**Kick-off: aimable outdoor ceiling speaker**

Our installers need a two-way speaker for background music and announcements in shops, terraces and covered walkways. It hangs from a ceiling or stands off a wall, and one person on a ladder must be able to fit and aim it.

We plan 20,000 a year, at a middle price.

- **Size:** cabinet within 200 x 290 x 165 mm, without mount and controls. Aimed straight down, nothing hangs more than 250 mm below the ceiling.
- **Mass:** under 4 kg, mount included.
- **Sound:** 100 Hz to 16 kHz. At 1 m, 95 dB for announcements and 80 dB at 100 Hz.
- **Supply:** 70 V and 100 V lines, or an 8 ohm amplifier. On a 100 V line the power is set on site, without opening the cabinet, in at least four steps from 5 W or less to 25 W or more.
- **Cable:** round, two-core, 5 mm across.
- **Aim:** a total swing of at least 80 degrees sideways and 70 degrees lengthways. It is locked with one common hand tool and no more than 4 N m, and then holds its own weight on ceiling or wall.
- **Strength:** the mounted speaker takes a 200 N pull without yielding.
- **Environment:** IP55, sun, -20 to +40 C.

We have plastics moulding, sheet-metal work, machining and final assembly in house. Outside suppliers cover castings, forgings, extrusions, rubber, textiles, glass fibre, electronics, windings and finishing.

## Design

## What the brief asks of the structure

I allow 3.2 kg, so the weight is 31 N. On a wall the cabinet sticks out sideways, with its centre of mass some 90 mm from the pivot. The lock must hold 31 N x 0.09 m = 2.8 N m. For the pull I design to 250 N, eight times the weight.

IP55 shapes the rest. The front faces rain and jets, so the drivers themselves must be the barrier.

## Choosing the layout

| Question | Chosen | Alternative, and why it loses |
|---|---|---|
| Drivers | 5 inch woofer and 13 mm dome | One 5 inch cone: at 52 mm effective radius it starts to beam near 2 kHz |
| Arrangement | Along the length | Side by side: flanges of 142 and 58 mm fill the 200 mm width before any wall |
| Bass | Closed box | Port: an open hole to the water jets |
| Mount | Ball joint | U-bracket: tilts about one axis, so the second swing needs another joint and lock |
| Power setting | Rear knob | Switch behind the grille: the installer must open the front on a ladder |

The cabinet is 175 x 255 x 146 mm. The transformer weighs 950 g and stands behind the shallow tweeter. The woofer's magnet and iron, about 770 g, lie at the other end. The two nearly balance about the ball: (950 x 62 - 770 x 38) / 3200 = 9 mm off centre.

## Aiming and locking with one screw

A 30 mm ball hangs from the foot on a 10 mm stem, and the cabinet carries the socket. The ball enters the socket from below and cannot pass its 27 mm mouth, so a loose clamp does not drop the cabinet.

The stem meets the socket's rim at 45 degrees, which gives 90 degrees sideways. Lengthways the cabinet's end nears the ceiling first. At 40 degrees about 4 mm remains, so I stop there, at 80 degrees in all.

An M8 screw pushes a metal cup against the ball. If the ball bore on one point opposite, both contacts would lie on the screw's line, and friction could not resist tilting about that line. Two ribs at 60 degrees to each side cure this. At 3 N m the screw gives 3 / (0.2 x 0.008) = 1.9 kN, and each rib carries the same. With friction of 0.15, the ribs alone hold 2 x 0.15 x 1900 x 0.013 = 7 N m about the weakest axis.

Alone, the screw could work loose above people's heads. So it carries a nut, which is tightened against the socket with the same spanner and again 3 N m, within the 4 N m limit.

A rubber seat under the ball is squeezed by 1.2 mm. It keeps the ball up in the lip and adds drag while the clamp is loose.

The stud is hardened. A 250 N side pull at the ball acts 34 mm from the jam nut. With 8 N m from the clamp added, the M10 thread root sees 16.5 N m / 53.3 mm3 = 310 MPa, against about 940 MPa at yield.

A side pull on the cabinet's front asks for more, as it swings the cabinet to its 45 degree stop, 119 mm below the ball. An M8 thread would see 200 N x (0.119 + 0.034) m / 26.6 mm3 = 1,150 MPa and bend. With the pull at the front's low edge, 87.5 mm x sin 45 = 62 mm further down, the M10 thread sees 200 N x 0.215 m / 53.3 mm3 = 810 MPa. The foot's boss is 20 mm wide to take this thread and its nut.

## Keeping water out and letting air breathe

Foam gaskets 3 mm thick close to 1.9 mm on hard stops, a squeeze of 37 %. Rubber washers at the gland and selector go from 1 to 0.8 mm. The drivers' screws stand outside their seals, in blind bosses. The socket's inserts are in blind bosses too.

The baffle's six screws sit deep in wells that reach back to short bosses on the shell, which avoids tall columns there. Each has a rubber-faced washer.

The box holds about 4 L of air. Cooled by 20 K it shrinks by 7 %, or 0.27 L, which would ask the cone for some 30 mm of travel. An 8 mm hole under a water-tight membrane lets it breathe.

## Moving enough air at 100 Hz

The winding is 9 mm high in a 4 mm gap, so it travels 2.5 mm each way at even force. With 85 cm2 of cone, that gives about 89 dB at 1 m and 100 Hz in open air. The coil has 0.25 mm of radial room inside and 0.3 mm outside.

## Line, amplifier and a wrong setting

The six-position selector gives 30, 15, 7.5 and 3.75 W at 100 V, 30 W at 70 V, and 8 ohm direct. In the first five positions a double-wound transformer keeps the drivers apart from the line.

The worst mistake is a 100 V line on the 8 ohm setting: 100 / 8 = 12.5 A. Full power draws only 1.9 A, so a fast 2 A fuse on the crossover board separates the two cases. A dot marks the setting. On the board, 3.3 uF with 2.2 ohm in series with the 8 ohm tweeter turns over at 4.7 kHz. The model shows the board bare, without these parts or the fuse.

## A grille that comes off but does not buzz

The 0.8 mm aluminium grille is 40 % open: 3 mm holes at 4.5 x 3.9 mm. Four baffle hooks catch its skirt by about 0.7 mm. Cooled by 40 K, the plastic shrinks 0.35 mm more than the aluminium, so half the catch remains. The skirt's edge beds in butyl cord.

## Materials and processes at 20,000 a year

| Pieces | Material and process | What it asks of the shape |
|---|---|---|
| Shell, baffle, knob | ASA for sun, injection moulded | Walls near 3 mm, 1.6 mm main ribs, draft; slides for the hooks |
| Foot, socket | A380, die cast, tapped, powder coated | Hollow backs, drafted cores |
| Pressure cup | A380, die cast, tumbled | Flat back at the parting |
| Ball stud | 23MnB4, headed, rolled, hardened, zinc plated, painted | No undercut along the axis |
| Grille | 5052 sheet, perforated, pressed, powder coated | Shallow skirt |
| Basket | DC01, drawn, pierced, zinc plated, painted | Bends of three thicknesses |
| Top plate | S235, stamped, tapped, zinc plated | Flat, holes clear of edges |
| Yoke | C10C, cold forged, pole ground, zinc plated | Radius at the pole's root |
| Cone, dust cap | Polypropylene, thermoformed | One thin skin |
| Spider | Resin-treated cloth, hot formed | Gentle waves |
| Surround, ball seat | EPDM, compression moulded | Flash at the edges |
| Gaskets, cloth, wadding | EPDM foam, polyester cloth, felt; die cut | Webs of 3 mm or more |
| Crossover board | FR4, etched and soldered | Room round the screw heads |

I buy the magnet, voice coil, tweeter, transformer, selector, PG7 gland, vent, tag strip, inserts, seals and fasteners.

## Building it

1. Screw basket to top plate, rivet on the tag strip, bond magnet and yoke. Centre the coil, then glue spider, cone, surround and dust cap.
2. Fit both drivers, vent, butyl and perimeter gasket to the baffle.
3. Set the inserts in the shell. Fit gland, selector, knob, transformer, board and wadding, and wire them.
4. Connect the drivers, screw the baffle down, snap on the grille with its cloth.
5. Run the lock nut onto the clamp screw. Put stud and cup in the socket and nip the clamp. Lay the seat on the shell and screw the socket over it. Add jam nut and foot.

## Check against the brief

| Target | Verdict |
|---|---|
| Cabinet size | Met: 175 x 255 x 146 mm, within 200 x 290 x 165 |
| Hang below ceiling | Met: 226.5 mm of 250 |
| Under 4 kg | Met: transformer 0.95, woofer 0.9, mouldings 0.6, bracket 0.35, rest 0.3; about 3.1 kg |
| Frequency range, loudness | To be tested; I expect 89 dB at 1 W, so 104 dB at 30 W against 95. At 100 Hz the stroke allows 89 dB against 80, but the woofer's resonance in this box has yet to be worked out |
| Supplies and power steps | Met: four steps at 100 V, 3.75 to 30 W against 5 to 25, one 70 V tap, 8 ohm |
| 5 mm cable | Met: PG7 gland, for 3 to 6.5 mm |
| Fitted by one person | To be tested: the foot can go up first, but the stud is then screwed into it with the cabinet on its end, and the jam nut takes a 16 mm spanner |
| Swing | Met: 90 and 80 degrees against 80 and 70 |
| One tool, 4 N m | Met: 13 mm spanner, 3 N m on the screw and then on its lock nut |
| Holding its aim | To be tested: 7 N m against 2.8 by the sum, but paint may creep under the clamp |
| 200 N pull | Missed as yet. Pulled through the ball, the stud passes at 250 N. Pulled sideways at the front's low edge, it passes at 200 N, with 810 MPa against 940; a corner can hang lower still, some 250 mm below the jam nut, and there 200 N x 0.25 m / 53.3 mm3 = 940 MPa is the yield itself, so the stud needs a thicker thread. Foot, socket rim and inserts have yet to be worked out for the same pull, and the model has nothing added to them for it |
| IP55 | To be tested with dust and jets |
| Sun, -20 to +40 C | To be tested; the grille's catch holds by the sum |
| Middle price | Not costed; parts and tools need quotes first |

Some weak spots stay open. Only the dot warns of the 8 ohm position, and a 100 V line on the 70 V tap would draw (100 / 70)^2 x 30 = 61 W. That is 2.8 A in the drivers, which a 2 A fuse can carry for long. The selector needs a stop that bars both positions on a 100 V line. The model has no safety wire. This miss I do not accept above people's heads: before release the cabinet needs a safety wire to its own anchor. Its hold on the cabinet has yet to be worked out, with enough slack for the whole swing. A fall of 100 mm that is stopped within 3 mm pulls with about 31 N x 0.1 / 0.003 = 1 kN, and the plastic shell has no place made for that. At full lean the cable and the spanner have little room, which must be tried under a ceiling. The gland's washer is narrow, and the basket's windows are small: the jets must prove the one, a listening test the other. The shell is 4.5 mm thick at the gasket's ledge and may sink faintly there; if the first mouldings do, it must be thinned.

design.py (build123d, millimetres) builds the pieces and their assembly, and ends with product, the parts list, where each made piece names the folder of its shop programs. Its other words: bodies: what moves as one, the first standing still; joins: how the copies of a body hold; joints: a tree, each at 0 in the pose drawn; after: joints that move first; holds_by: the pair that keeps a setting, or hand, or load; cables: drawn only; order: each copy with the way it comes from, and how far; show: about six seconds of the product at work; stands: false if it is held, hung or bolted down; mounted: what a wall, door or bench holds; comes_out: pulls right out; slings: cloth or cord fast to two bodies; carries: the load of its use; yearly: how many are made in a year; spec: the ratings, loads, sizes and flows of such a product; turn: leaves its place by turning. Part 1 of 2:

FILE: design.py
"""Two-way 100 V line loudspeaker, 30 W, IP55, hanging from a ball-joint bracket."""
from functools import cache
from math import cos, radians, sin, sqrt

from build123d import *
from build123d.topology import SkipClean


# Cabinet. A row is (z, half width, half length, corner radius)
DEPTH, WALL, BOW = 146, 3, 3
CROWN_R, GRILLE_PROUD = 800, 1.5
RIM = (87.5, 127.5, 18)
BAND = [(0, *RIM), (14.5, 87.2, 127.2, 17.7)]
FLANK = [(16, 86.8, 126.8, 17.5), (47, 85, 125, 17), (78, 80, 123, 16), (109.5, 70.5, 119.5, 15), (141, 56, 115, 14)]
BEVEL, BEVEL_R = (DEPTH, 51, 111, 11), 2.5
INSIDE_Z = DEPTH - WALL
BAFFLE_Z, SEAL_T, SEAL_GAP = 13, 3, 1.9  # all foam seals, free and squeezed to their stops
LEDGE_Z = BAFFLE_Z + WALL + SEAL_GAP  # seat of the baffle gasket
MOUTH = [(0, 85.3, 125.3, 15.8), (LEDGE_Z, 84.9, 124.9, 15.4)]
THROAT = (LEDGE_Z, 82.3, 122.3, 12.8)
SEAL_INSET, SPIGOT_INSET = 2.65, 5.7  # the gasket lies shut in between the shell's mouth and the baffle's spigot
ROOM = [(47, 82, 122, 13), (78, 77, 120, 13), (109.5, 67.3, 116.5, 12), (INSIDE_Z, 51, 111, 11)]
RIB, RIB_H, POST_H, FLANK_RIBS = 1.6, 12, 15, (172, 112)
INSERT_SEAT, INSERT_L, INSERT_HEAD = 5.7, 8, (8, 0.8)  # for a headed M4 heat-set insert with a 6.3 knurl
WELL_D, WELL_Z, WELL_Y, BOSS_D, BOSS_Z = 7.4, 66, 102, 6, 80  # the baffle's screw wells stand on short bosses in the shell
BAFFLE_SCREWS = [(x * way, y) for way in (1, -1) for x, y in ((70.5, -WELL_Y), (72.8, 0), (70.5, WELL_Y))]

# Front: baffle and grille
GRILLE_T, GRILLE_INSET, GRILLE_EDGE_R, CLOTH_T = 0.8, 2.9, 2.5, 0.5
PERF_D, PERF_PITCH, PERF_STEP, PERF_COLUMNS, PERF_ROWS = 3, 4.5, 3.9, 33, 60
CLOTH = (160, 236, 10)
GROOVE_INSET, LIP_H, COLLAR_H, SKIRT_GAP, BUTYL = 4.7, 5, 8, 0.8, (1.6, 1.2)
HOOK_AT, HOOK_W, HOOK_T, HOOK_Z, BARB, BARB_Z = (25, 123.3), 6, 1.2, 3.5, 0.9, 5.4  # each barb stands 0.7 into the grille's skirt
VENT_AT, VENT_HOLE, VENT = (-58, 69), 8, (14, 0.3)
BAFFLE_RIBS = [(0, 36, 144, RIB), *[rib for way in (1, -1) for rib in (  # x, y, and size along each
    (0, way * WELL_Y, 157, RIB), (way * 77, 0, 7.5, RIB), (way * 45, 69, RIB, 66), (way * 72, 0, RIB, 2 * WELL_Y))]]
WADDING = (90, 70, 12)

# Woofer, from the front of its flange
WOOFER_Y, BASKET_T = -38, 0.8
FLANGE_R, WOOFER_PCD_R, WOOFER_HOLE_R, SHELF_Z, FLOOR_Z = 71, 66, 58, 24, 33
BASKET = [(FLANGE_R, 0), (55.5, 0), (54.5, 6), (45, SHELF_Z), (35, SHELF_Z), (29, FLOOR_Z), (15.5, FLOOR_Z)]
WINDOW_D, WINDOW_COUNT = 15, 10
MOTOR_R, MOTOR_PCD_R, PLATE_T, GAP_D, POLE_D, YOKE_T = 36, 21.5, 4, 27, 24.9, 5
MAGNET = (80, 32, 20)
COIL_ID, FORMER_D, WINDING_D, WINDING_H, FORMER_Z = 25.4, 25.7, 26.4, 9, 15.5
NECK_R, CONE_T, SPIDER_T, SURROUND_T, CAP_R, DOME_R = 12.9, 0.3, 0.5, 0.8, 19, 28
CONE, CONE_RIM_Z = [(49, 0), (NECK_R, 17.5), (NECK_R, 19.5)], 1
ROLL_R, ROLL_W, ROLL_H = 52, 8, 3.2
STROKE = 2.5
TAG_T, TAG_X, RIVET_D = 1.5, 11, 3
PLATE_Z = FLOOR_Z + BASKET_T
MAGNET_Z = PLATE_Z + PLATE_T
YOKE_Z = MAGNET_Z + MAGNET[2]
POLE_H = YOKE_Z - PLATE_Z

# Tweeter and electrics
TWEETER_Y, TWEETER_R, TWEETER_PCD_R, TWEETER_HOLE_R, TWEETER_T = 75, 29, 23, 16, 3
WOOFER_SCREW, TWEETER_SCREW = 3.5, 2.9
TRANSFORMER_Y, TRANSFORMER_HOLES, TRANSFORMER_FOOT = 62, (82, 22), 1
BOARD_Y, BOARD, BOARD_HOLES = -42, (82, 38, 1.6), (73, 29)
PAD_X, PAD_Y, PAD_PITCH = {"J1": -18, "J2": 0, "J3": 18}, 12, 4.8

# Rear controls
KNOB_AT, GLAND_AT = (-12, -80), (19.5, -80)
KNOB_D, KNOB_H, SKIRT_D, SKIRT_H, KNOB_GAP = 13.5, 16.5, 17, 3, 0.4
CRUSH = 0.12  # how far the knob's ribs stand into each side of the shaft
SHAFT_D, SHAFT_FLAT, BUSH_D, BUSH_FLAT = 6, 1.5, 9, 3.8  # 6 mm D-shaft in an M9 x 0.75 bush
POLES, POSITIONS, DETENT, LUG_R = 4, 6, 30, 15.5
GLAND_D, GLAND_H, GLAND_NUT_H, CABLE_D = 12.5, 17, 5, 5  # PG7
WASHER_T, WASHER_GAP = 1, 0.8  # sealing washers, free and squeezed
BONDED_SEAL, LOCK_WASHER = (7, 3, 1), (7, 4.1, 1.2)

# Bracket
BALL_D, STEM_D, STEM_END = 30, 10, 29
STUD_D, STUD_BLANK, STUD_END, STUD_THREAD = 10, 9, 54, 20.6
SOCKET_R, SOCKET_H, BALL_H = 23, 31, 22
AIM, AIM_LONG = 45, 40  # sideways to the socket's rim, lengthways until the cabinet nears the ceiling
LOBE_PITCH, LOBE_R, LOBE_H, LOBE_SEAT = 39, 6.5, 21.5, 11
POCKET_H, CUP_W, CUP_BACK, CAST_PLAY = 26, 12, 18, 0.5
SEAT_H, SEAT_SQUEEZE = 12, 1.2  # the rubber seat presses the ball into the socket's lip with 60 N
VEE, RELIEF = 60, 50  # degrees to each side: the ribs that the ball wedges between, and the lip's relief
CLAMP_D, CLAMP_L, CLAMP_PITCH, CLAMP_H, CLAMP_FACE = 8, 20, 1.25, 20, 27.5  # tightened to 3 N m it holds 8 N m
FOOT_W, FOOT_CORNER, FOOT_RIM, FOOT_RISE, FOOT_H, FOOT_BOSS_D = 79, 9, 3, 12, 16.5, 20  # square
FOOT_PITCH, FOOT_TURN, FOOT_Z, NUT_H, LOCK_NUT_H = 60, 5, 226.5, 8.4, 6.8
BALL_Z = DEPTH + BALL_H
SEAT_R = BALL_D / 2 + 0.05
FLARE_R = STEM_D / 2 / cos(radians(AIM)) + 0.05

UP = (Align.CENTER, Align.CENTER, Align.MIN)
DOWN = (Align.CENTER, Align.CENTER, Align.MAX)


def polar(radius, angle, z=0):
    return Vector(radius * cos(radians(angle)), radius * sin(radians(angle)), z)


def plan(half_x, half_y, corner, inset=0):
    """The cabinet's outline: four bowed sides and round corners."""
    x, y = half_x - inset - BOW, half_y - inset - BOW
    with BuildSketch() as outline:
        with BuildLine():
            for way in (1, -1):
                ThreePointArc((way * x, -way * y), (way * (x + BOW), 0), (way * x, way * y))
                ThreePointArc((way * x, way * y), (0, way * (y + BOW)), (-way * x, way * y))
        make_face()
        fillet(outline.vertices(), corner - inset)
    return outline.face()


def lofted(rows, ruled=False):
    return Solid.make_loft([Pos(0, 0, z) * plan(*size).outer_wire() for z, *size in rows], ruled)


def crown(lift):
    """All that lies behind the arched front, lifted by so much."""
    return Solid.make_cylinder(CROWN_R - lift, 400, Plane((0, -200, CROWN_R), (0, 0, 1), (0, 1, 0)))


def post(at, d, z, height, draft=1):
    """A round boss or core that is d across at z and widens toward z + height."""
    grown = d / 2 + abs(height) * radians(draft)
    return Solid.make_cone(d / 2, grown, abs(height), Plane((*at, z), z_dir=(0, 0, height)))


def pilot(at, screw, z, depth):
    """The drafted core hole for a thread-forming screw that enters at z."""
    return post(at, 0.82 * screw, z, depth, -0.55)


def ribs(plans, z, height):
    """Drafted ribs whose tips lie at z."""
    with BuildPart() as web:
        for x, y, *size in plans:
            with BuildSketch(Plane.XY.offset(z)), Locations((x, y)):
                Rectangle(*size)
            extrude(amount=height, taper=-0.5)
    return web.part


def fence(inset, z, height):
    """A drafted rib that stands at z and follows the cabinet's outline, so far inside it."""
    levels = [(z, 0), (z + height, abs(height) / 80)]
    with BuildPart() as wall:
        loft([Pos(0, 0, level) * plan(*RIM, inset + lean) for level, lean in levels])
        loft([Pos(0, 0, level) * plan(*RIM, inset + RIB - lean) for level, lean in levels], mode=Mode.SUBTRACT)
    return wall.part


def skin(line, thickness, side):
    """A thin wall on one side of a line in (r, z), turned about the axis."""
    with BuildPart() as wall:
        with BuildSketch(Plane.XZ):
            make_face(line.offset_2d(thickness, Kind.INTERSECTION, side).edges())
        revolve(axis=Axis.Z)
    return wall.part


def ring(outer, inner, height, align=UP):
    with BuildPart() as part:
        Cylinder(outer / 2, height, align=align)
        Hole(inner / 2)
    return part.part


LOBES = [(x * LOBE_PITCH / 2, y * LOBE_PITCH / 2) for x in (1, -1) for y in (1, -1)]
HOOKS = [Rot(0, 0, turn) * Pos(way * HOOK_AT[0], HOOK_AT[1]) for turn in (0, 180) for way in (1, -1)]
TRANSFORMER_SCREWS = [(x * TRANSFORMER_HOLES[0] / 2, TRANSFORMER_Y + y * TRANSFORMER_HOLES[1] / 2) for x in (1, -1) for y in (1, -1)]
BOARD_SCREWS = [(x * BOARD_HOLES[0] / 2, BOARD_Y + y * BOARD_HOLES[1] / 2) for x in (1, -1) for y in (1, -1)]
REAR_RIBS = [*[(0, y, 130, RIB) for _, y in (BOARD_SCREWS[1], *LOBES[:2], *TRANSFORMER_SCREWS[:2])],
             *[(way * LOBE_PITCH / 2, BOARD_SCREWS[1][1] + 90, RIB, 180) for way in (1, -1)]]
WOOFER_BOLTS = [tuple(polar(WOOFER_PCD_R, 45 + 90 * k))[:2] for k in range(4)]
MOTOR_BOLTS = [tuple(polar(MOTOR_PCD_R, 45 + 90 * k))[:2] for k in range(4)]
TWEETER_BOLTS = [tuple(polar(TWEETER_PCD_R, 30 + 120 * k))[:2] for k in range(3)]
SPOKE_MID = [(a + b) / 2 for a, b in zip(*BASKET[2:4])]
SPOKE = Rot(0, 0, -45) * Plane((0, *SPOKE_MID), (1, 0, 0), (0, BASKET[3][1] - BASKET[2][1], BASKET[2][0] - BASKET[3][0])).location
WINDOWS = [Rot(0, 0, 360 / WINDOW_COUNT * (k + 0.5)) * SPOKE for k in range(WINDOW_COUNT)]


# ---------------------------------------------------------------- cabinet
@cache
def shell_room():
    """The air inside the shell, round its bosses and ribs"""
    with BuildPart() as room:
        add(lofted([THROAT, ROOM[0]]))
        add(lofted(ROOM))
        fillet(room.faces().sort_by(Axis.Z)[-1].edges(), 2)
        with BuildPart(mode=Mode.SUBTRACT):  # short bosses on the sloping flanks, cored right down to the wall
            with BuildSketch(Plane.XY.offset(BOSS_Z)):
                with Locations([(x + (BOSS_D if x > 0 else -BOSS_D) / 2, y) for x, y in BAFFLE_SCREWS]):
                    SlotCenterToCenter(BOSS_D, BOSS_D)
            extrude(amount=28, taper=-0.5)
            add([pilot(at, 2.9, BOSS_Z, 16) for at in BAFFLE_SCREWS], mode=Mode.SUBTRACT)
        with BuildSketch(Plane.XY.offset(LEDGE_Z + RIB_H)):  # flank ribs, behind the baffle's spigot
            with GridLocations(*FLANK_RIBS, 2, 2):
                Rectangle(20, 1.2)
        extrude(amount=60, taper=-0.5, mode=Mode.SUBTRACT)
        add(ribs(REAR_RIBS, INSIDE_Z - RIB_H, RIB_H + 1), mode=Mode.SUBTRACT)  # they carry the bracket; the transformer's core stands clear of them
        for places, d, high in ((LOBES, 2 * INSERT_SEAT, RIB_H), (TRANSFORMER_SCREWS, 8.5, POST_H), (BOARD_SCREWS, BOSS_D, POST_H)):
            add([post(at, d, INSIDE_Z - high, high + 1) for at in places], mode=Mode.SUBTRACT)
        for places, screw in ((TRANSFORMER_SCREWS, 4.2), (BOARD_SCREWS, 2.9)):
            add([pilot(at, screw, INSIDE_Z - POST_H, POST_H + 0.8) for at in places])
        add(lofted(MOUTH))
    return room.part


@cache
def shell_form():
    """The shell's outside, as a solid."""
    with BuildPart() as form:
        add(lofted([*BAND, FLANK[0]], ruled=True))
        add(lofted(FLANK))
        add(lofted([FLANK[-1], BEVEL]))
        fillet(form.faces().sort_by(Axis.Z)[-1].edges(), BEVEL_R)
        with Locations([(*at, DEPTH) for at in LOBES]):  # blind seats of the inserts, whose heads lie flush
            Cylinder(INSERT_HEAD[0] / 2 + 0.1, INSERT_HEAD[1], align=DOWN, mode=Mode.SUBTRACT)
        add([post(at, INSERT_SEAT, DEPTH, -RIB_H, -0.55) for at in LOBES], mode=Mode.SUBTRACT)
        with BuildSketch(Plane.XY.offset(DEPTH)):  # selector and gland holes
            with Locations(KNOB_AT):
                add(d_section(BUSH_D + 0.2, BUSH_FLAT + 0.1))
            with Locations(GLAND_AT):
                Circle(GLAND_D / 2 + 0.1)
        extrude(amount=-WALL, mode=Mode.SUBTRACT)
        with BuildSketch(Plane.XY.offset(DEPTH)):  # a tick for each setting, and a dot that warns of the 8 ohm one
            with Locations(KNOB_AT):
                with PolarLocations(12, POSITIONS, 90, POSITIONS * DETENT):
                    Rectangle(4, 1)
                with Locations(polar(17, 90 + (POSITIONS - 1) * DETENT)):
                    Circle(1.5)
        extrude(amount=-0.4, mode=Mode.SUBTRACT)
    return form.part


def make_shell():
    with BuildPart() as shell:
        add(shell_form())
        add(crown(GRILLE_PROUD), mode=Mode.INTERSECT)
        add(shell_room(), mode=Mode.SUBTRACT)
    return shell.part


def grille_hook():
    """A springy arm with a lead-in of 30 degrees and a catch of 45, which a pull on the grille undoes"""
    with BuildPart() as hook:
        with BuildSketch(Plane.YZ):
            Polygon((0, BAFFLE_Z), (-HOOK_T, BAFFLE_Z), (0.2 - HOOK_T, HOOK_Z), (0, HOOK_Z),
                    (BARB, BARB_Z - 0.3), (BARB, BARB_Z), (0, BARB_Z + BARB), align=None)
        extrude(amount=HOOK_W, both=True)
        add(ribs([(0, 0, HOOK_W, 4)], HOOK_Z, BAFFLE_Z), mode=Mode.INTERSECT)
    return hook.part


@cache
def make_baffle():
    back = BAFFLE_Z + WALL
    with BuildPart() as baffle:
        extrude(Pos(0, 0, BAFFLE_Z) * plan(*RIM, GRILLE_INSET), WALL, dir=(0, 0, 1))
        add(fence(GROOVE_INSET, BAFFLE_Z, -LIP_H))  # inner wall of the grille's groove, which parts at each hook
        with Locations(HOOKS):
            add(ribs([(0, 0, HOOK_W + 4, 6)], BAFFLE_Z, -LIP_H), mode=Mode.SUBTRACT)
            add(grille_hook())
        add(fence(SPIGOT_INSET, back, RIB_H))  # enters the shell's throat, and keeps the gasket on the ledge
        add(post((0, WOOFER_Y), 2 * WOOFER_HOLE_R + 4, back + COLLAR_H, -COLLAR_H))
        add(ribs(BAFFLE_RIBS, back + RIB_H, -RIB_H))  # they keep the rim on its gasket between the screws
        for bolts, y, screw in ((WOOFER_BOLTS, WOOFER_Y, WOOFER_SCREW), (TWEETER_BOLTS, TWEETER_Y, TWEETER_SCREW)):
            places = [(bx, by + y) for bx, by in bolts]  # blind bosses, and pads that the flanges are screwed down on
            add([post(at, 2.1 * screw, back + 11, -11) for at in places])
            add([post(at, 2 * screw, BAFFLE_Z - SEAL_GAP, SEAL_GAP) for at in places])
            add([pilot(at, screw, BAFFLE_Z - SEAL_GAP, 14) for at in places], mode=Mode.SUBTRACT)
        for at in BAFFLE_SCREWS:  # wells, whose noses stop on the shell's bosses
            add([post(at, WELL_D + 2 * RIB, WELL_Z + 2, back - WELL_Z - 2, 0.55), post(at, BOSS_D, BOSS_Z, WELL_Z - BOSS_Z, 0.55)])
            add([post(at, WELL_D, WELL_Z, BAFFLE_Z - WELL_Z, 0.55), post(at, 3.2, BOSS_Z, WELL_Z - BOSS_Z, 0.55)], mode=Mode.SUBTRACT)
        add(post(VENT_AT, VENT_HOLE, back, -WALL), mode=Mode.SUBTRACT)  # the air breathes here as it warms and cools
        add(post((0, WOOFER_Y), 2 * WOOFER_HOLE_R, back + COLLAR_H, -WALL - COLLAR_H), mode=Mode.SUBTRACT)
        add(post((0, TWEETER_Y), 2 * TWEETER_HOLE_R, back, -WALL), mode=Mode.SUBTRACT)
    return baffle.part


def make_baffle_gasket():
    with BuildPart() as gasket:
        with BuildSketch():
            add(plan(*RIM, SEAL_INSET))
            add(plan(*RIM, SPIGOT_INSET), mode=Mode.SUBTRACT)
        extrude(amount=SEAL_T, dir=(0, 0, 1))
    return gasket.part


def driver_gasket(hole_r, pcd_r, screw):
    """A ring that lies inside the screws' pads, so that no hole passes it."""
    return ring(2 * (pcd_r - screw - 0.3), 2 * (hole_r + 0.3), SEAL_T)


def make_woofer_gasket():
    return driver_gasket(WOOFER_HOLE_R, WOOFER_PCD_R, WOOFER_SCREW)


def make_tweeter_gasket():
    return driver_gasket(TWEETER_HOLE_R, TWEETER_PCD_R, TWEETER_SCREW)


def grille_pan(inset, top=BAFFLE_Z - SKIRT_GAP):
    """The solid inside the grille's outer face, or inside a face so far within it."""
    with BuildPart() as pan:
        extrude(Pos(0, 0, top) * plan(*RIM, GRILLE_INSET + inset), top + 1, dir=(0, 0, -1))
        add(crown(inset), mode=Mode.INTERSECT)
        fillet(pan.faces().sort_by(Axis.Z)[0].edges(), GRILLE_EDGE_R - inset)
    return pan.part


def hook_window():
    """The opening in the grille's skirt that a barb springs into"""
    with BuildPart() as window:
        with BuildSketch(Plane.XZ), Locations((0, BARB_Z + BARB - 0.1)):
            RectangleRounded(HOOK_W + 2.5, 3, 0.5, align=(Align.CENTER, Align.MAX))
        extrude(amount=-3)
    return window.part


@cache
def make_grille():
    pan = grille_pan(0) - grille_pan(GRILLE_T)
    field = (PERF_COLUMNS + 1) * PERF_PITCH
    with BuildPart() as border:
        add(pan)
        Box(field, PERF_ROWS * PERF_STEP, BAFFLE_Z, mode=Mode.SUBTRACT)
        with Locations(HOOKS):
            add(hook_window(), mode=Mode.SUBTRACT)
    with BuildPart() as row:  # one row of holes; every other one is turned round
        Box(field, PERF_STEP, BAFFLE_Z)
        add(pan, mode=Mode.INTERSECT)
        with Locations((-PERF_PITCH / 4, 0)), GridLocations(PERF_PITCH, 0, PERF_COLUMNS, 1):
            Hole(PERF_D / 2)
    rows = [at * Rot(0, 0, 180 * k) * row.solid() for k, at in enumerate(GridLocations(0, PERF_STEP, 1, PERF_ROWS))]
    with SkipClean():
        return border.solid().fuse(*rows, glue=True)


def make_grille_cloth():
    with BuildPart() as cloth:
        with BuildSketch():
            RectangleRounded(*CLOTH)
        extrude(amount=BAFFLE_Z)
        add(crown(GRILLE_T), mode=Mode.INTERSECT)
        add(crown(GRILLE_T + CLOTH_T), mode=Mode.SUBTRACT)
    return cloth.part


def make_butyl_strip():
    """It lies on the groove's floor, and the grille's edge beds into it so that it cannot buzz."""
    with BuildPart() as strip:
        with BuildSketch():
            add(plan(*RIM, GRILLE_INSET))
            add(plan(*RIM, GRILLE_INSET + BUTYL[0]), mode=Mode.SUBTRACT)
            Rectangle(100, 200, align=(Align.MIN, Align.CENTER), mode=Mode.INTERSECT)
        extrude(amount=BUTYL[1], dir=(0, 0, -1))
    return strip.part


def make_wadding():
    with BuildPart() as pad:
        with BuildSketch():
            RectangleRounded(*WADDING[:2], 6)
        extrude(amount=WADDING[2])
    return pad.part


def d_section(d, flat):
    """A round with one flat on its -y side, so far from the axis."""
    with BuildSketch() as section:
        Circle(d / 2)
        with Locations((0, -flat)):
            Rectangle(d, d, align=(Align.CENTER, Align.MAX), mode=Mode.SUBTRACT)
    return section.sketch

def make_knob():
    with BuildPart() as knob:
        Cone(SKIRT_D / 2, SKIRT_D / 2 - 0.1, SKIRT_H, align=UP)
        fillet(knob.edges().sort_by(Axis.Z)[-1], 1)
        Cone(KNOB_D / 2 + 0.2, KNOB_D / 2 - 0.5, KNOB_H, align=UP)
        fillet(knob.edges().sort_by(Axis.Z)[-1], 1)
        Cone(6.7, 6.6, 2, align=UP, mode=Mode.SUBTRACT)  # covers the bush nut
        Cone(4.2, 3.9, KNOB_H / 2, align=UP, mode=Mode.SUBTRACT)
        with BuildSketch():  # the flat turns the shaft, and four crush ribs grip it
            add(d_section(SHAFT_D + 0.2, SHAFT_FLAT + 0.1))
            with Locations([polar(SHAFT_D / 2 - CRUSH + 0.5, angle) for angle in (60, 120)] + [(x, CRUSH - SHAFT_FLAT - 0.5) for x in (1.6, -1.6)]):
                Circle(0.5, mode=Mode.SUBTRACT)
        extrude(amount=KNOB_H - 2.5, mode=Mode.SUBTRACT)
        with Locations((0, 3, KNOB_H)):  # pointer
            Box(1, 4, 0.8, mode=Mode.SUBTRACT)
    return knob.part


def make_crossover_board():
    with BuildPart() as board:
        with BuildSketch():
            Rectangle(*BOARD[:2])
            with GridLocations(*BOARD_HOLES, 2, 2):
                Circle(1.6, mode=Mode.SUBTRACT)
            with Locations([(x, PAD_Y) for x in PAD_X.values()]), GridLocations(PAD_PITCH, 0, 2, 1):
                Circle(0.8, mode=Mode.SUBTRACT)
        extrude(amount=BOARD[2])
    return board.part


# ---------------------------------------------------------------- woofer
def rounded_line(points, radius):
    with BuildLine() as line:
        FilletPolyline(points, radius=radius)
    return line.wire()

@cache
def make_basket():
    with BuildPart() as basket:
        add(skin(rounded_line(BASKET, 4 * BASKET_T), BASKET_T, Side.RIGHT))
        with Locations(WINDOWS):
            Cylinder(WINDOW_D / 2, 5, mode=Mode.SUBTRACT)
        with Locations(WOOFER_BOLTS):
            Hole(2)
        with Locations(MOTOR_BOLTS):
            Hole(1.7)
        with Locations(SPOKE):
            Cylinder(RIVET_D / 2 + 0.05, 4, mode=Mode.SUBTRACT)
    return basket.part


def make_top_plate():
    with BuildPart() as plate:
        add(ring(2 * MOTOR_R, GAP_D, PLATE_T))
        with Locations(MOTOR_BOLTS):
            Hole(1.5)  # M3
    return plate.part


def make_yoke():
    with BuildPart() as yoke:
        Cylinder(MOTOR_R, YOKE_T, align=UP)
        Cylinder(POLE_D / 2, POLE_H, align=DOWN)
        fillet(yoke.edges().filter_by(GeomType.CIRCLE).group_by(Axis.Z)[1].sort_by(SortBy.RADIUS)[0], 3)
        fillet(yoke.edges().sort_by(Axis.Z)[-1], 2)
    return yoke.part


def cone_z(r):
    (r0, z0), (r1, z1) = CONE[:2]
    return z0 + (z1 - z0) * (r - r0) / (r1 - r0)


DOME_Z = cone_z(CAP_R) + sqrt(DOME_R ** 2 - CAP_R ** 2)


def make_cone():
    with BuildPart() as cone:
        add(skin(rounded_line(CONE, 1), CONE_T, Side.RIGHT))
        split(bisect_by=Plane.XY.offset(CONE_RIM_Z))
    return cone.part


def make_dust_cap():
    with BuildPart() as cap:
        with Locations((0, 0, DOME_Z)):
            Sphere(DOME_R)
            Sphere(DOME_R - CONE_T, mode=Mode.SUBTRACT)
        split(bisect_by=Plane.XY.offset(cone_z(CAP_R)), keep=Keep.BOTTOM)
    return cap.part


def surround_line():
    inner, outer = ROLL_R - ROLL_W / 2, ROLL_R + ROLL_W / 2
    with BuildLine() as line:
        lip = Line([(r, cone_z(r)) for r in (inner - 3.5, inner)])
        ThreePointArc(lip @ 1, (ROLL_R, -ROLL_H), (outer, 0))
        Line((outer, 0), (outer + 6, 0))
    return line.wire()


def make_surround():
    return skin(surround_line(), SURROUND_T, Side.RIGHT)


def spider_points():
    waves = [(34 - 3.5 * k, SHELF_Z + 1.2 * (-1) ** (k + 1)) for k in range(6)]
    return [(42, SHELF_Z), (35.8, SHELF_Z), *waves, (NECK_R, SHELF_Z - 0.2), (NECK_R, SHELF_Z - 2.5)]


def make_spider():
    return skin(rounded_line(spider_points(), 1.2), SPIDER_T, Side.LEFT)


def make_voice_coil():
    middle = PLATE_Z + PLATE_T / 2
    with BuildPart() as coil:
        with Locations((0, 0, FORMER_Z)):
            Cylinder(FORMER_D / 2, middle - FORMER_Z, align=UP)
        with Locations((0, 0, middle)):
            Cylinder(WINDING_D / 2, WINDING_H)
        Hole(COIL_ID / 2)
        with Locations((0, 0, SHELF_Z + 4)), PolarLocations(FORMER_D / 2, 8):  # they vent the air under the dust cap
            Cylinder(1.5, 2, rotation=(0, 90, 0), mode=Mode.SUBTRACT)
    return coil.part


def make_tag_strip():
    with BuildPart() as strip:
        Box(2 * TAG_X + 5, 7, TAG_T, align=UP)
        Hole(RIVET_D / 2 + 0.05)
        with GridLocations(2 * TAG_X, 0, 2, 1):
            Box(3, 0.5, 5, align=UP)
    return strip.part


# ---------------------------------------------------------------- bracket
def seat_room():
    """The ball's room in the socket's lip, relieved opposite the clamp so that the ball wedges in a vee"""
    with BuildPart() as room, Locations((0, 0, BALL_H)):
        Sphere(SEAT_R, arc_size1=0, align=None)
        Sphere(SEAT_R + CAST_PLAY, arc_size1=0, arc_size3=2 * RELIEF, rotation=(0, 0, 270 - RELIEF), align=None)
    return room.part


def weep_slots():
    """They let rain out of the socket's hollow"""
    with BuildPart() as slots:
        with BuildSketch(), PolarLocations(SOCKET_R - 2, 2):
            Rectangle(8, 5)
        extrude(amount=2, taper=10)
    return slots.part


@cache
def socket_casting():
    with BuildPart() as socket:
        Cone(SOCKET_R + 0.2, SOCKET_R - 0.4, SOCKET_H, align=UP)
        fillet(socket.edges().sort_by(Axis.Z)[-1], 3)
        with BuildPart() as lobes:
            with Locations(LOBES):
                Cone(LOBE_R, LOBE_R - 0.4, LOBE_H, align=UP)
            fillet(lobes.edges().group_by(Axis.Z)[-1], 2)
        roots = new_edges(*lobes.solids(), combined=socket.part).filter_by(
            lambda e: 1 < e.center().Z < LOBE_H + 0.1 and abs(Vector(e.position_at(0.5).X, e.position_at(0.5).Y).length - SOCKET_R) < 0.3)
        fillet(roots, 4)
        with BuildPart() as lug:  # takes the clamp's thread
            with BuildSketch(), Locations((0, CLAMP_FACE - 5)):
                RectangleRounded(2 * CLAMP_D, 10.7, 2.5)
            extrude(amount=CLAMP_H + CLAMP_D - 0.5, taper=1)
            fillet(lug.edges().group_by(Axis.Z)[-1], 1.5)
        with BuildPart(mode=Mode.SUBTRACT):  # the hollow, its seat ribs and the cup's pocket
            add(post((0, 0), 37, POCKET_H, -POCKET_H, 2))
            with BuildSketch():
                with PolarLocations(20, 2, 270 - VEE, 2 * VEE, endpoint=True):
                    Rectangle(12, 3)
                with Locations((0, 20)):
                    Rectangle(CUP_W + 8, 20)
            extrude(amount=POCKET_H, taper=-2, mode=Mode.SUBTRACT)
            add(post((0, 0), BALL_D - 0.1, POCKET_H, -POCKET_H, 2))
            with BuildSketch(Plane.XY.offset(POCKET_H)):
                RectangleRounded(CUP_W + CAST_PLAY, 2 * (CUP_BACK + 1), 1.2)
                split(bisect_by=Plane.XZ, keep=Keep.BOTTOM)
            extrude(amount=-POCKET_H, taper=-2)
        add([seat_room(), weep_slots()], mode=Mode.SUBTRACT)
        with Locations((0, 0, BALL_H)):
            Cone(FLARE_R, FLARE_R + 10, 10, align=UP, mode=Mode.SUBTRACT)  # the stem meets this rim at full tilt
        for at in LOBES:  # counterbored for M4, and narrowest at the base, which bears on the inserts' heads
            add([post(at, 8, LOBE_SEAT, SOCKET_H, 1.5), post(at, 4.5, 0, LOBE_SEAT, 1.5)], mode=Mode.SUBTRACT)
    return socket.part


def make_socket():
    with BuildPart() as socket:
        add(socket_casting())
        with Locations(Plane((0, CUP_BACK, CLAMP_H), z_dir=(0, 1, 0))):  # M8
            Cylinder(CLAMP_D / 2, 15, align=UP, mode=Mode.SUBTRACT)
    return socket.part


def make_ball_stud():
    with BuildPart() as stud:
        Sphere(BALL_D / 2)
        Cylinder(STEM_D / 2, STEM_END, align=UP)
        with Locations((0, 0, STEM_END)):
            Cone(STEM_D / 2, STUD_BLANK / 2, 2.5, align=UP)
        Cylinder(STUD_BLANK / 2, STUD_END, align=UP)
        with Locations((0, 0, STUD_END)):
            Cylinder(STUD_D / 2, STUD_THREAD, align=DOWN)
        chamfer(stud.edges().sort_by(Axis.Z)[-1], 0.7)
    return stud.part


def make_ball_seat():
    """Rubber, at its free height."""
    with BuildPart() as seat:
        Cone(15.3, 15.2, 2.5, align=UP)
        Cone(10, 9.8, SEAT_H, align=UP)
        fillet(seat.edges(Select.NEW), 1)
        add(post((0, 0), 14, SEAT_H, -SEAT_H), mode=Mode.SUBTRACT)
        with Locations((0, 0, BALL_H + SEAT_SQUEEZE)):  # its drag steadies the cabinet while the clamp is loose
            Sphere(BALL_D / 2, mode=Mode.SUBTRACT)
    return seat.part


def make_pressure_cup():
    """Metal, so that the clamp screw's tip does not sink into it. Its back lies on z = 0, and it stands on y = 0."""
    with BuildPart() as cup:
        with BuildSketch():
            RectangleRounded(CUP_W, POCKET_H - CAST_PLAY, 1, align=(Align.CENTER, Align.MIN))
        extrude(amount=2.4)
        with Locations((0, CLAMP_H)):
            Cone(5.4, 5.2, 5, align=UP)
        with Locations((0, BALL_H, CUP_BACK - BALL_D / 2 + SEAT_R)):
            Sphere(SEAT_R, mode=Mode.SUBTRACT)
    return cup.part


@cache
def foot_casting():
    with BuildPart() as foot:
        for z, width, corner in ((0, FOOT_W + 0.3, FOOT_CORNER), (-FOOT_RIM, FOOT_W, FOOT_CORNER), (-FOOT_RISE, FOOT_BOSS_D + 1, 9.7)):
            with BuildSketch(Plane.XY.offset(z)):
                RectangleRounded(width, width, corner)
        loft(ruled=True)
        add(post((0, 0), FOOT_BOSS_D - 0.3, -FOOT_H, FOOT_H - FOOT_RISE, 2))
        fillet(foot.edges().sort_by(Axis.Z)[0], 1.5)
        with BuildPart(mode=Mode.SUBTRACT):  # hollow behind, with ribs and pads
            for z, width, corner in ((0, FOOT_W - 6, 6), (2.7 - FOOT_RISE, FOOT_BOSS_D + 2, 9.7)):
                with BuildSketch(Plane.XY.offset(z)):
                    RectangleRounded(width, width, corner)
            loft()
            add(post((0, 0), FOOT_BOSS_D - 1.5, -2, -FOOT_RISE, 3), mode=Mode.SUBTRACT)
            with BuildSketch():
                with PolarLocations(25, 4, 45):
                    Rectangle(38, 2)
                with PolarLocations(23, 4):
                    Rectangle(34, 2)
            extrude(amount=-FOOT_RISE, taper=-3, mode=Mode.SUBTRACT)
            with GridLocations(FOOT_PITCH, FOOT_PITCH, 2, 2):
                Cone(7.5, 7, 8, align=DOWN, mode=Mode.SUBTRACT)
        with Locations((0, 0, -FOOT_RIM)), GridLocations(FOOT_PITCH, FOOT_PITCH, 2, 2):  # for 4.5 mm screws
            Cone(4.9, 4.6, 5, align=DOWN, mode=Mode.SUBTRACT)
            Cone(2.5, 2.7, FOOT_RIM, align=UP, mode=Mode.SUBTRACT)
        add(post((0, 0), STUD_D - 2.5, -FOOT_H, FOOT_H, 2), mode=Mode.SUBTRACT)
    return foot.part


def make_foot():
    with BuildPart() as foot:
        add(foot_casting())
        Hole(STUD_D / 2)  # M10
    return foot.part


# ---------------------------------------------------------------- bought parts
def make_screw(d, length, head_d, head_h, point, hexagon=0):
    with BuildPart() as screw:
        Cylinder(head_d / 2, head_h, align=UP)
        fillet(screw.edges().sort_by(Axis.Z)[-1], 0.4 if hexagon else head_h / 2)
        Cylinder(d / 2, length - point, align=DOWN)
        with Locations((0, 0, point - length)):
            Cone(max(d / 2 - point, 0.1 * d), d / 2, point, align=DOWN)
        with BuildSketch(Plane.XY.offset(head_h)):
            if hexagon:
                RegularPolygon(hexagon / 2, 6, major_radius=False)
            else:
                Rectangle(d, d / 4)
                Rectangle(d / 4, d)
        extrude(amount=-0.55 * head_h, mode=Mode.SUBTRACT)
    return screw.part


def make_clamp_screw():
    with BuildPart() as screw:
        add(make_nut(CLAMP_D, 13, 5.3))
        Cylinder(CLAMP_D / 2, 5.3, align=UP)
        Cylinder(CLAMP_D / 2, CLAMP_L, align=DOWN)
        chamfer(screw.edges().sort_by(Axis.Z)[0], 0.6)
    return screw.part


def make_insert():
    with BuildPart() as insert:
        Cylinder(INSERT_HEAD[0] / 2, INSERT_HEAD[1], align=DOWN)
        add(post((0, 0), INSERT_SEAT, 0, -INSERT_L, -0.55))  # without its knurl, which melts 0.35 into the seat's wall all round
        Hole(2)  # M4
    return insert.part


def make_nut(d, flats, height):
    with BuildPart() as nut:
        Cylinder(flats * 0.58, height, align=UP)
        chamfer(nut.edges().filter_by(GeomType.CIRCLE), min(flats * 0.075, height / 4))
        with BuildSketch():
            RegularPolygon(flats / 2, 6, major_radius=False)
        extrude(amount=height, mode=Mode.INTERSECT)
        Hole(d / 2)
    return nut.part


def make_rivet(grip):
    with BuildPart() as rivet:
        Cylinder(RIVET_D / 2, grip, align=DOWN)
        Cone(2.6, 1.2, 1.8, align=UP)
        with Locations((0, 0, -grip)):
            Cone(1.2, 2.6, 1.8, align=DOWN)
    return rivet.part


def make_gland():
    with BuildPart() as gland:
        with Locations((0, 0, 4.2)):  # cap nut
            Cylinder(8.4, GLAND_H - 7, align=UP)
        chamfer(gland.edges().sort_by(Axis.Z)[-1], 1)
        with BuildSketch():
            RegularPolygon(7.5, 6, major_radius=False)
        extrude(amount=GLAND_H, mode=Mode.INTERSECT)
        with Locations((0, 0, GLAND_H)):
            Cylinder(7.2, 6, align=DOWN)
        fillet(gland.edges().sort_by(Axis.Z)[-1], 2.5)
        with BuildSketch():  # body
            RegularPolygon(7.25, 6, major_radius=False, rotation=30)
        extrude(amount=2.2)
        with Locations((0, 0, -8)):
            Cylinder(GLAND_D / 2, 14, align=UP)
        with Locations((0, 0, 2.7), (0, 0, 3.7)):  # the turns of the cap's thread that stay bare, as rings
            Torus(GLAND_D / 2, 0.4, mode=Mode.SUBTRACT)
        Hole(CABLE_D / 2)
    return gland.part


def selector_lug(pole, position):
    """The tip of a lug, with x outward. Poles 0 and 1 lie on the line's deck, 2 and 3 on the drivers'; position 0 is the wiper."""
    turn, z = (DETENT * (position - 3.5), -8) if position else (0, -4)
    return Rot(0, 0, 180 * pole + turn) * Pos(LUG_R, 0, z - 10 * (pole // 2))


def make_selector():
    with BuildPart() as switch:
        Cylinder(12.5, 21, align=DOWN)
        extrude(d_section(BUSH_D, BUSH_FLAT), 6)
        with Locations((0, 0, -6)):
            Cylinder(SHAFT_D / 2 + 0.03, 12, align=UP, mode=Mode.SUBTRACT)
        with Locations([selector_lug(pole, k) for pole in range(POLES) for k in range(POSITIONS + 1)]):
            Box(4, 2, 0.5, align=(Align.MAX, Align.CENTER, Align.CENTER))
    return switch.part


def make_selector_shaft():
    with BuildPart() as shaft:
        Cylinder(SHAFT_D / 2, 12.2)
        extrude(d_section(SHAFT_D, SHAFT_FLAT), WASHER_GAP + WALL + KNOB_GAP + KNOB_H - 2.5)
    return shaft.part


def transformer_lug(k):
    """0: common, 1 to 5: primary taps, 6 and 7: secondary."""
    return Vector(5 * k - 17.5, -33, -42)


def make_transformer():
    with BuildPart() as transformer:
        Box(*(pitch + 12 for pitch in TRANSFORMER_HOLES), TRANSFORMER_FOOT, align=DOWN)
        with GridLocations(*TRANSFORMER_HOLES, 2, 2):
            Hole(2.25)
        Box(68, 34, 57, align=DOWN)  # EI-66 core in its clamp
        with BuildSketch(Plane.XY.offset(-12)):
            RectangleRounded(43, 58, 4)
        extrude(amount=-33)
        with Locations([transformer_lug(k) for k in range(8)]):
            Box(2, 6, 0.5, align=(Align.CENTER, Align.MIN, Align.CENTER))
    return transformer.part


def make_vent():
    with BuildPart() as vent:
        Cylinder(VENT[0] / 2, VENT[1], align=DOWN)
    return vent.part


def make_tweeter():
    with BuildPart() as tweeter:
        Cylinder(TWEETER_R, TWEETER_T, align=UP)
        with Locations(TWEETER_BOLTS):
            Hole(1.6)
        Cylinder(15, 16, align=UP)
        Cone(14, 7.5, 2.5, align=UP, mode=Mode.SUBTRACT)
        with Locations((0, 0, 10.5)):  # 13 mm dome
            Sphere(10.3, arc_size2=0, align=None)
        with Locations((0, 0, 16)), GridLocations(20, 0, 2, 1):
            Box(0.5, 3, 5, align=UP)
    return tweeter.part


# ---------------------------------------------------------------- places
REAR = Pos(0, 0, DEPTH)
WOOFER = Pos(0, WOOFER_Y, BAFFLE_Z - SEAL_GAP - BASKET_T)
TWEETER = Pos(0, TWEETER_Y, BAFFLE_Z - SEAL_GAP - TWEETER_T)
SELECTOR = Pos(*KNOB_AT, INSIDE_Z - WASHER_GAP)
TRANSFORMER = Pos(0, TRANSFORMER_Y, INSIDE_Z - POST_H)
FLIP = Rot(180, 0, 0)
CROSSOVER = Pos(0, BOARD_Y, INSIDE_Z - POST_H) * FLIP
TAGS = WOOFER * SPOKE * Pos(0, 0, BASKET_T)
SQUEEZE = SEAL_T - SEAL_GAP
RIVET_GRIP = 2.4  # the tag strip and the basket's curved wall

if __name__ == "__main__":
    screw_29x25, screw_42x16 = make_screw(2.9, 25, 5.5, 2.4, 2.3), make_screw(4.2, 16, 8, 3.5, 3.4)
    screw_35x13, screw_29x13 = make_screw(WOOFER_SCREW, 13, 6.6, 2.9, 2.8), make_screw(TWEETER_SCREW, 13, 5.5, 2.4, 2.3)
    screw_m4x20, screw_m3x4 = make_screw(4, 20, 7, 4, 0.5, 3), make_screw(3, 4, 5.6, 2.4, 0.4)
    insert, butyl, lock_washer, bonded_seal = make_insert(), make_butyl_strip(), ring(*LOCK_WASHER), ring(*BONDED_SEAL)
    assembly = Compound(children=[
        Pos(0, 0, FOOT_Z) * Rot(0, 0, FOOT_TURN) * make_foot(),  # Foot-1
        Pos(0, 0, FOOT_Z - FOOT_H - NUT_H) * Rot(0, 0, 20) * make_nut(STUD_D, 16, NUT_H),  # Jam nut-1
        Pos(0, 0, BALL_Z) * make_ball_stud(),  # Ball stud-1
        REAR * make_socket(),  # Socket-1
        REAR * make_ball_seat(),  # Ball seat-1
        REAR * Pos(0, CUP_BACK) * Rot(90, 0, 0) * make_pressure_cup(),  # Pressure cup-1
        REAR * Pos(0, CUP_BACK + CLAMP_L, CLAMP_H) * Rot(-90, 0, 0) * make_clamp_screw(),  # Clamp screw-1
        REAR * Pos(0, CLAMP_FACE + 0.15, CLAMP_H) * Rot(-90, 0, 0) * make_nut(CLAMP_D, 13, LOCK_NUT_H),  # Lock nut-1
        *[REAR * Pos(*at, LOBE_SEAT) * lock_washer for at in LOBES],  # Lock washer
        *[REAR * Pos(*at, LOBE_SEAT + LOCK_WASHER[2]) * screw_m4x20 for at in LOBES],  # Socket screw
        *[REAR * Pos(*at) * insert for at in LOBES],  # Insert
        Pos() * make_shell(),  # Shell-1
        Pos(*GLAND_AT, DEPTH + WASHER_GAP) * make_gland(),  # Cable gland-1
        Pos(*GLAND_AT, DEPTH) * ring(14.5, GLAND_D, WASHER_T),  # Gland washer-1
        Pos(*GLAND_AT, INSIDE_Z - GLAND_NUT_H) * make_nut(GLAND_D, 18, GLAND_NUT_H),  # Gland nut-1
        SELECTOR * make_selector(),  # Selector-1
        SELECTOR * make_selector_shaft(),  # Selector shaft-1
        SELECTOR * ring(15, BUSH_D, WASHER_T),  # Selector washer-1
        Pos(*KNOB_AT, DEPTH) * make_nut(BUSH_D, 11, 2),  # Selector nut-1
        Pos(*KNOB_AT, DEPTH + KNOB_GAP) * make_knob(),  # Knob-1
        TRANSFORMER * make_transformer(),  # Transformer-1
        *[Pos(*at, INSIDE_Z - POST_H - TRANSFORMER_FOOT) * FLIP * screw_42x16 for at in TRANSFORMER_SCREWS],  # Transformer screw
        CROSSOVER * make_crossover_board(),  # Crossover board-1
        *[Pos(*at, INSIDE_Z - POST_H - BOARD[2]) * FLIP * screw_29x13 for at in BOARD_SCREWS],  # Board screw
        Pos(0, ROOM[1][2], ROOM[1][0]) * Rot(95, 0, 0) * make_wadding(),  # Wadding-1
        Pos(0, 0, BAFFLE_Z + WALL - SQUEEZE / 4) * make_baffle_gasket(),  # Baffle gasket-1
        Pos() * make_baffle(),  # Baffle-1
        Pos(*VENT_AT, BAFFLE_Z) * make_vent(),  # Vent-1
        *[Pos(*at, WELL_Z) * FLIP * bonded_seal for at in BAFFLE_SCREWS],  # Bonded seal
        *[Pos(*at, WELL_Z - BONDED_SEAL[2]) * FLIP * screw_29x25 for at in BAFFLE_SCREWS],  # Baffle screw
        WOOFER * Pos(0, 0, BASKET_T - SQUEEZE / 2) * make_woofer_gasket(),  # Woofer gasket-1
        WOOFER * make_basket(),  # Basket-1
        *[WOOFER * Pos(*at) * FLIP * screw_35x13 for at in WOOFER_BOLTS],  # Woofer screw
        WOOFER * Pos(0, 0, PLATE_Z) * make_top_plate(),  # Top plate-1
        *[WOOFER * Pos(*at, FLOOR_Z) * FLIP * screw_m3x4 for at in MOTOR_BOLTS],  # Basket screw
        WOOFER * Pos(0, 0, MAGNET_Z) * ring(*MAGNET),  # Magnet-1
        WOOFER * Pos(0, 0, YOKE_Z) * make_yoke(),  # Yoke-1
        WOOFER * make_voice_coil(),  # Voice coil-1
        WOOFER * make_spider(),  # Spider-1

        WOOFER * make_cone(),  # Cone-1
        WOOFER * make_surround(),  # Surround-1
        WOOFER * make_dust_cap(),  # Dust cap-1
        TAGS * make_tag_strip(),  # Tag strip-1
        TAGS * Pos(0, 0, TAG_T) * make_rivet(RIVET_GRIP),  # Rivet-1
        TWEETER * Pos(0, 0, TWEETER_T - SQUEEZE / 2) * make_tweeter_gasket(),  # Tweeter gasket-1
        TWEETER * make_tweeter(),  # Tweeter-1
        *[TWEETER * Pos(*at) * FLIP * screw_29x13 for at in TWEETER_BOLTS],  # Tweeter screw
        *[Pos(0, 0, BAFFLE_Z) * Rot(0, 0, turn) * butyl for turn in (0, 180)],  # Butyl strip
        Pos() * make_grille_cloth(),  # Grille cloth-1
        Pos() * make_grille(),  # Grille-1
    ])


def made(name, material, finish, **more):
    return {name: {"folder": name.lower().replace(" ", "_"), "material": material, "finish": finish, **more}}


def thread(male, d, pitch, start, end):
    return [{"male": male, "d": d, "pitch": pitch, "from": start, "to": end}]


def put(*copies, way=(0, 0, 1), travel=30):
    return {"put": list(copies), "from": list(way), "travel": travel}


def each(name, count):
    return [f"{name}-{k + 1}" for k in range(count)]


def spot(place, *at):
    return (place * Pos(*at)).position


def wire(d, finish, *points, last="cabinet"):
    points = [Vector(p) for p in points]
    ways = [(b - a).normalized() for a, b in zip(points[:1] + points, points[1:] + points[-1:])]
    bodies = ["cabinet"] * (len(points) - 1) + [last]
    return {"d": d, "finish": finish, "through": [[body, list(p), list(way)] for body, p, way in zip(bodies, points, ways)]}


def lug(pole, position, out=0, down=0):
    return spot(SELECTOR * selector_lug(pole, position), out, 0, -down)


def tail(pole, position):
    """From a lug out, and down beside the switch."""
    return lug(pole, position), lug(pole, position, 2, 3), lug(pole, position, 2, 34 - 10 * (pole // 2))

def tap(k):
    return spot(TRANSFORMER, transformer_lug(k))


def pad(name, pin, rise=0):
    return spot(CROSSOVER, PAD_X[name] + (pin - 1.5) * PAD_PITCH, PAD_Y, BOARD[2] + rise)


def lead(finish, start, *rest):
    return wire(1.4, finish + " plastic", start, *rest)


FRONT, SIDE = (0, 0, -1), (0, 1, 0)
CABLE_END = Vector(*GLAND_AT, INSIDE_Z - 14)
SAG = Vector(0, 0, -14)
SWITCH = "rotary switch, 2 decks, 4 poles 6 positions 250 V 2.5 A, 1 kV between lugs, break before make, sealed shaft"
product = {
    "name": "Two-way 100 V line loudspeaker on a ball-joint bracket",
    "yearly": 20000,
    "pieces": {
        **made("Foot", "aluminium A380", "black paint", threads=thread(False, STUD_D, 1.5, [0, 0, -2], [0, 0, -FOOT_H])),
        **made("Ball stud", "bolt steel 23MnB4", "black paint", threads=thread(True, STUD_D, 1.5, [0, 0, STUD_END], [0, 0, STUD_END - STUD_THREAD])),
        **made("Socket", "aluminium A380", "black paint",
               threads=thread(False, CLAMP_D, CLAMP_PITCH, [0, CUP_BACK + 1.5, CLAMP_H], [0, CLAMP_FACE, CLAMP_H])),
        **made("Ball seat", "rubber EPDM", "black rubber"),
        **made("Pressure cup", "aluminium A380", "aluminium"),
        **made("Shell", "ASA", "black plastic"),
        **made("Baffle", "ASA", "black plastic"),
        **made("Knob", "ASA", "black plastic"),
        **made("Grille", "aluminium 5052-H32", "black paint"),
        **made("Grille cloth", "fabric", "black fabric"),  # water-repellent polyester
        **made("Baffle gasket", "foam", "dark grey foam"),  # all three are closed-cell EPDM
        **made("Woofer gasket", "foam", "dark grey foam"),
        **made("Tweeter gasket", "foam", "dark grey foam"),
        **made("Wadding", "felt", "white felt"),
        **made("Crossover board", "FR4", "green plastic"),
        **made("Basket", "steel DC01", "black paint"),
        **made("Top plate", "mild steel S235", "zinc steel"),
        **made("Yoke", "cold-heading steel C10C", "zinc steel"),
        **made("Spider", "fabric", "yellow fabric"),  # stiffened with resin
        **made("Cone", "PP", "black plastic"),
        **made("Dust cap", "PP", "black plastic"),
        **made("Surround", "rubber EPDM", "black rubber"),
        "Magnet": {"bought": "ferrite ring magnet 80 x 32 x 20", "material": "ferrite", "finish": "dark grey paint", "grams": 410},
        "Voice coil": {"bought": "voice coil 25.4 mm 8 ohm 30 W on a polyimide former", "material": "copper", "finish": "copper", "grams": 2.1},
        "Tag strip": {"bought": "solder tag strip, 2 ways", "finish": "brown plastic", "grams": 1},
        "Tweeter": {"bought": "dome tweeter 13 mm PEI 8 ohm, sealed, with faceplate", "finish": "black plastic", "grams": 45},
        "Transformer": {"bought": "line transformer EI-66 30 W, 100 V with 5 taps to 8 ohm, double wound, with a 102 C thermal fuse in its primary", "material": "steel", "finish": "zinc steel", "grams": 950},
        "Selector": {"bought": SWITCH, "finish": "dark grey plastic", "grams": 20,
                     "threads": thread(True, BUSH_D, 0.75, [0, 0, 6], [0, 0, 0])},
        "Selector shaft": {"bought": SWITCH, "finish": "steel", "grams": 4},
        "Selector nut": {"bought": "panel nut M9 x 0.75", "material": "brass", "finish": "nickel", "grams": 0.6,
                         "threads": thread(False, BUSH_D, 0.75, [0, 0, 0], [0, 0, 2])},
        "Selector washer": {"bought": "sealing washer 9 x 15 x 1", "material": "rubber EPDM", "finish": "black rubber", "grams": 0.2},
        # body, cap nut and the sleeve that seals and grips the cable are drawn as one
        "Cable gland": {"bought": "cable gland PG7 IP68, with cap and sleeve", "material": "PA6", "finish": "black plastic", "grams": 4,
                        "threads": thread(True, GLAND_D, 1.27, [0, 0, 0], [0, 0, -8])},
        "Gland nut": {"bought": "locknut PG7", "material": "PA6", "finish": "black plastic", "grams": 1,
                      "threads": thread(False, GLAND_D, 1.27, [0, 0, 0], [0, 0, GLAND_NUT_H])},
        "Gland washer": {"bought": "sealing washer PG7", "material": "rubber EPDM", "finish": "black rubber", "grams": 0.1},
        "Butyl strip": {"bought": "butyl cord 1.6 x 200", "material": "rubber", "finish": "black rubber", "grams": 0.6},  # uncured butyl
        "Vent": {"bought": "self-adhesive ePTFE vent membrane 14 mm for an 8 mm hole, IP67, 1.6 L/min at 70 mbar", "finish": "black fabric", "grams": 0.05},
        "Bonded seal": {"bought": "bonded sealing washer 3 x 7 x 1, stainless, its whole underside faced with EPDM", "material": "stainless steel 304", "finish": "stainless steel", "grams": 0.15},
        "Lock washer": {"bought": "lock washer DIN 7980 M4", "material": "stainless steel 304", "finish": "stainless steel", "grams": 0.2},
        "Jam nut": {"bought": "ISO4032 M10", "finish": "zinc steel"},
        "Lock nut": {"bought": "ISO4032 M8", "material": "stainless steel 304", "finish": "stainless steel"},
        "Clamp screw": {"bought": f"ISO4017 M{CLAMP_D}x{CLAMP_L}", "material": "stainless steel 304", "finish": "stainless steel"},
        "Socket screw": {"bought": "ISO4762 M4x20", "material": "stainless steel 304", "finish": "stainless steel"},
        "Insert": {"bought": "headed heat-set insert M4 x 8, knurl 6.3, head 8", "material": "brass C360", "finish": "brass", "grams": 1.1,
                   "threads": thread(False, 4, 0.7, [0, 0, 0], [0, 0, -INSERT_L])},
        "Baffle screw": {"bought": "TAPPING 2.9x25", "material": "stainless steel 304", "finish": "stainless steel"},
        "Woofer screw": {"bought": "TAPPING 3.5x13", "material": "stainless steel 304", "finish": "stainless steel"},
        "Tweeter screw": {"bought": "TAPPING 2.9x13", "material": "stainless steel 304", "finish": "stainless steel"},
        "Transformer screw": {"bought": "TAPPING 4.2x16"},
        "Board screw": {"bought": "TAPPING 2.9x13"},
        "Basket screw": {"bought": "ISO7045 M3x4"},
        "Rivet": {"bought": f"RIVET {RIVET_D}x{RIVET_GRIP}"},
    },
    "bodies": {
        "mount": ["Foot-1", "Jam nut-1", "Ball stud-1"],
        "cabinet": [
            *(f"{name}-1" for name in (
                "Shell", "Socket", "Ball seat", "Pressure cup", "Cable gland", "Gland washer", "Gland nut", "Selector",
                "Selector washer", "Selector nut", "Transformer", "Crossover board", "Wadding", "Baffle", "Baffle gasket", "Woofer gasket",
                "Basket", "Top plate", "Magnet", "Yoke", "Spider", "Surround", "Tag strip", "Rivet", "Tweeter", "Tweeter gasket", "Grille",
                "Grille cloth", "Vent")),
            *each("Socket screw", 4), *each("Insert", 4), *each("Transformer screw", 4), *each("Board screw", 4), *each("Baffle screw", 6),
            *each("Woofer screw", 4), *each("Basket screw", 4), *each("Tweeter screw", 3), *each("Butyl strip", 2),
            *each("Lock washer", 4), *each("Bonded seal", 6)],
        "clamp screw": ["Clamp screw-1", "Lock nut-1"],
        "knob": ["Knob-1", "Selector shaft-1"],
        "cone": ["Cone-1", "Dust cap-1", "Voice coil-1"],
    },
    "joins": [
        *[[insert, "Shell-1", "press"] for insert in each("Insert", 4)],  # knurled and melted in
        ["Knob-1", "Selector shaft-1", "press"],
        *[[screw, "Top plate-1", "glue"] for screw in each("Basket screw", 4)],  # thread locker
        ["Grille-1", "Baffle-1", "snap"],
        ["Vent-1", "Baffle-1", "glue"], ["Baffle gasket-1", "Baffle-1", "glue"],  # both are self-adhesive
        *[[strip, other, "glue"] for strip in each("Butyl strip", 2) for other in ("Baffle-1", "Grille-1")],  # by its own tack
        # the polypropylene of cone and dust cap is primed before it is glued
        *[[a + "-1", b + "-1", "glue"] for a, b in (
            ("Wadding", "Shell"), ("Grille cloth", "Grille"), ("Magnet", "Top plate"), ("Yoke", "Magnet"), ("Spider", "Basket"),
            ("Surround", "Basket"), ("Cone", "Voice coil"), ("Dust cap", "Cone"))],
    ],
    "joints": [
        {"name": "aim", "type": "ball", "on": "mount", "moves": "cabinet", "at": [0, 0, BALL_Z], "axis": [0, 0, 1],
         "range": {"tilt": [-AIM, AIM], "lean": [-AIM_LONG, AIM_LONG], "turn": [-180, 180]}, "after": {"clamp": 180},  # only the cable ends the turn
         "holds_by": ["Pressure cup-1", "Ball stud-1"]},
        {"name": "clamp", "type": "screw", "on": "cabinet", "moves": "clamp screw", "at": [0, CLAMP_FACE, DEPTH + CLAMP_H], "axis": SIDE,
         "pitch": CLAMP_PITCH, "range": [0, 2880], "comes_out": True},
        {"name": "power", "type": "hinge", "on": "cabinet", "moves": "knob", "at": [*KNOB_AT, DEPTH], "axis": [0, 0, 1],
         "range": [0, (POSITIONS - 1) * DETENT], "holds_by": ["Selector-1", "Selector shaft-1"]},
        # the coil's current drives it and the suspension returns it; this is its linear travel, and no hard stop ends it
        {"name": "stroke", "type": "slide", "on": "cabinet", "moves": "cone", "at": list(spot(WOOFER, 0, 0, PLATE_Z)), "axis": FRONT,
         "range": [-STROKE, STROKE], "holds_by": "load"},
    ],
    # both are springs, glued to the coil's former and the cone's rim as well as to the basket
    "slings": [["Spider-1", "cabinet", "cone"], ["Surround-1", "cabinet", "cone"]],
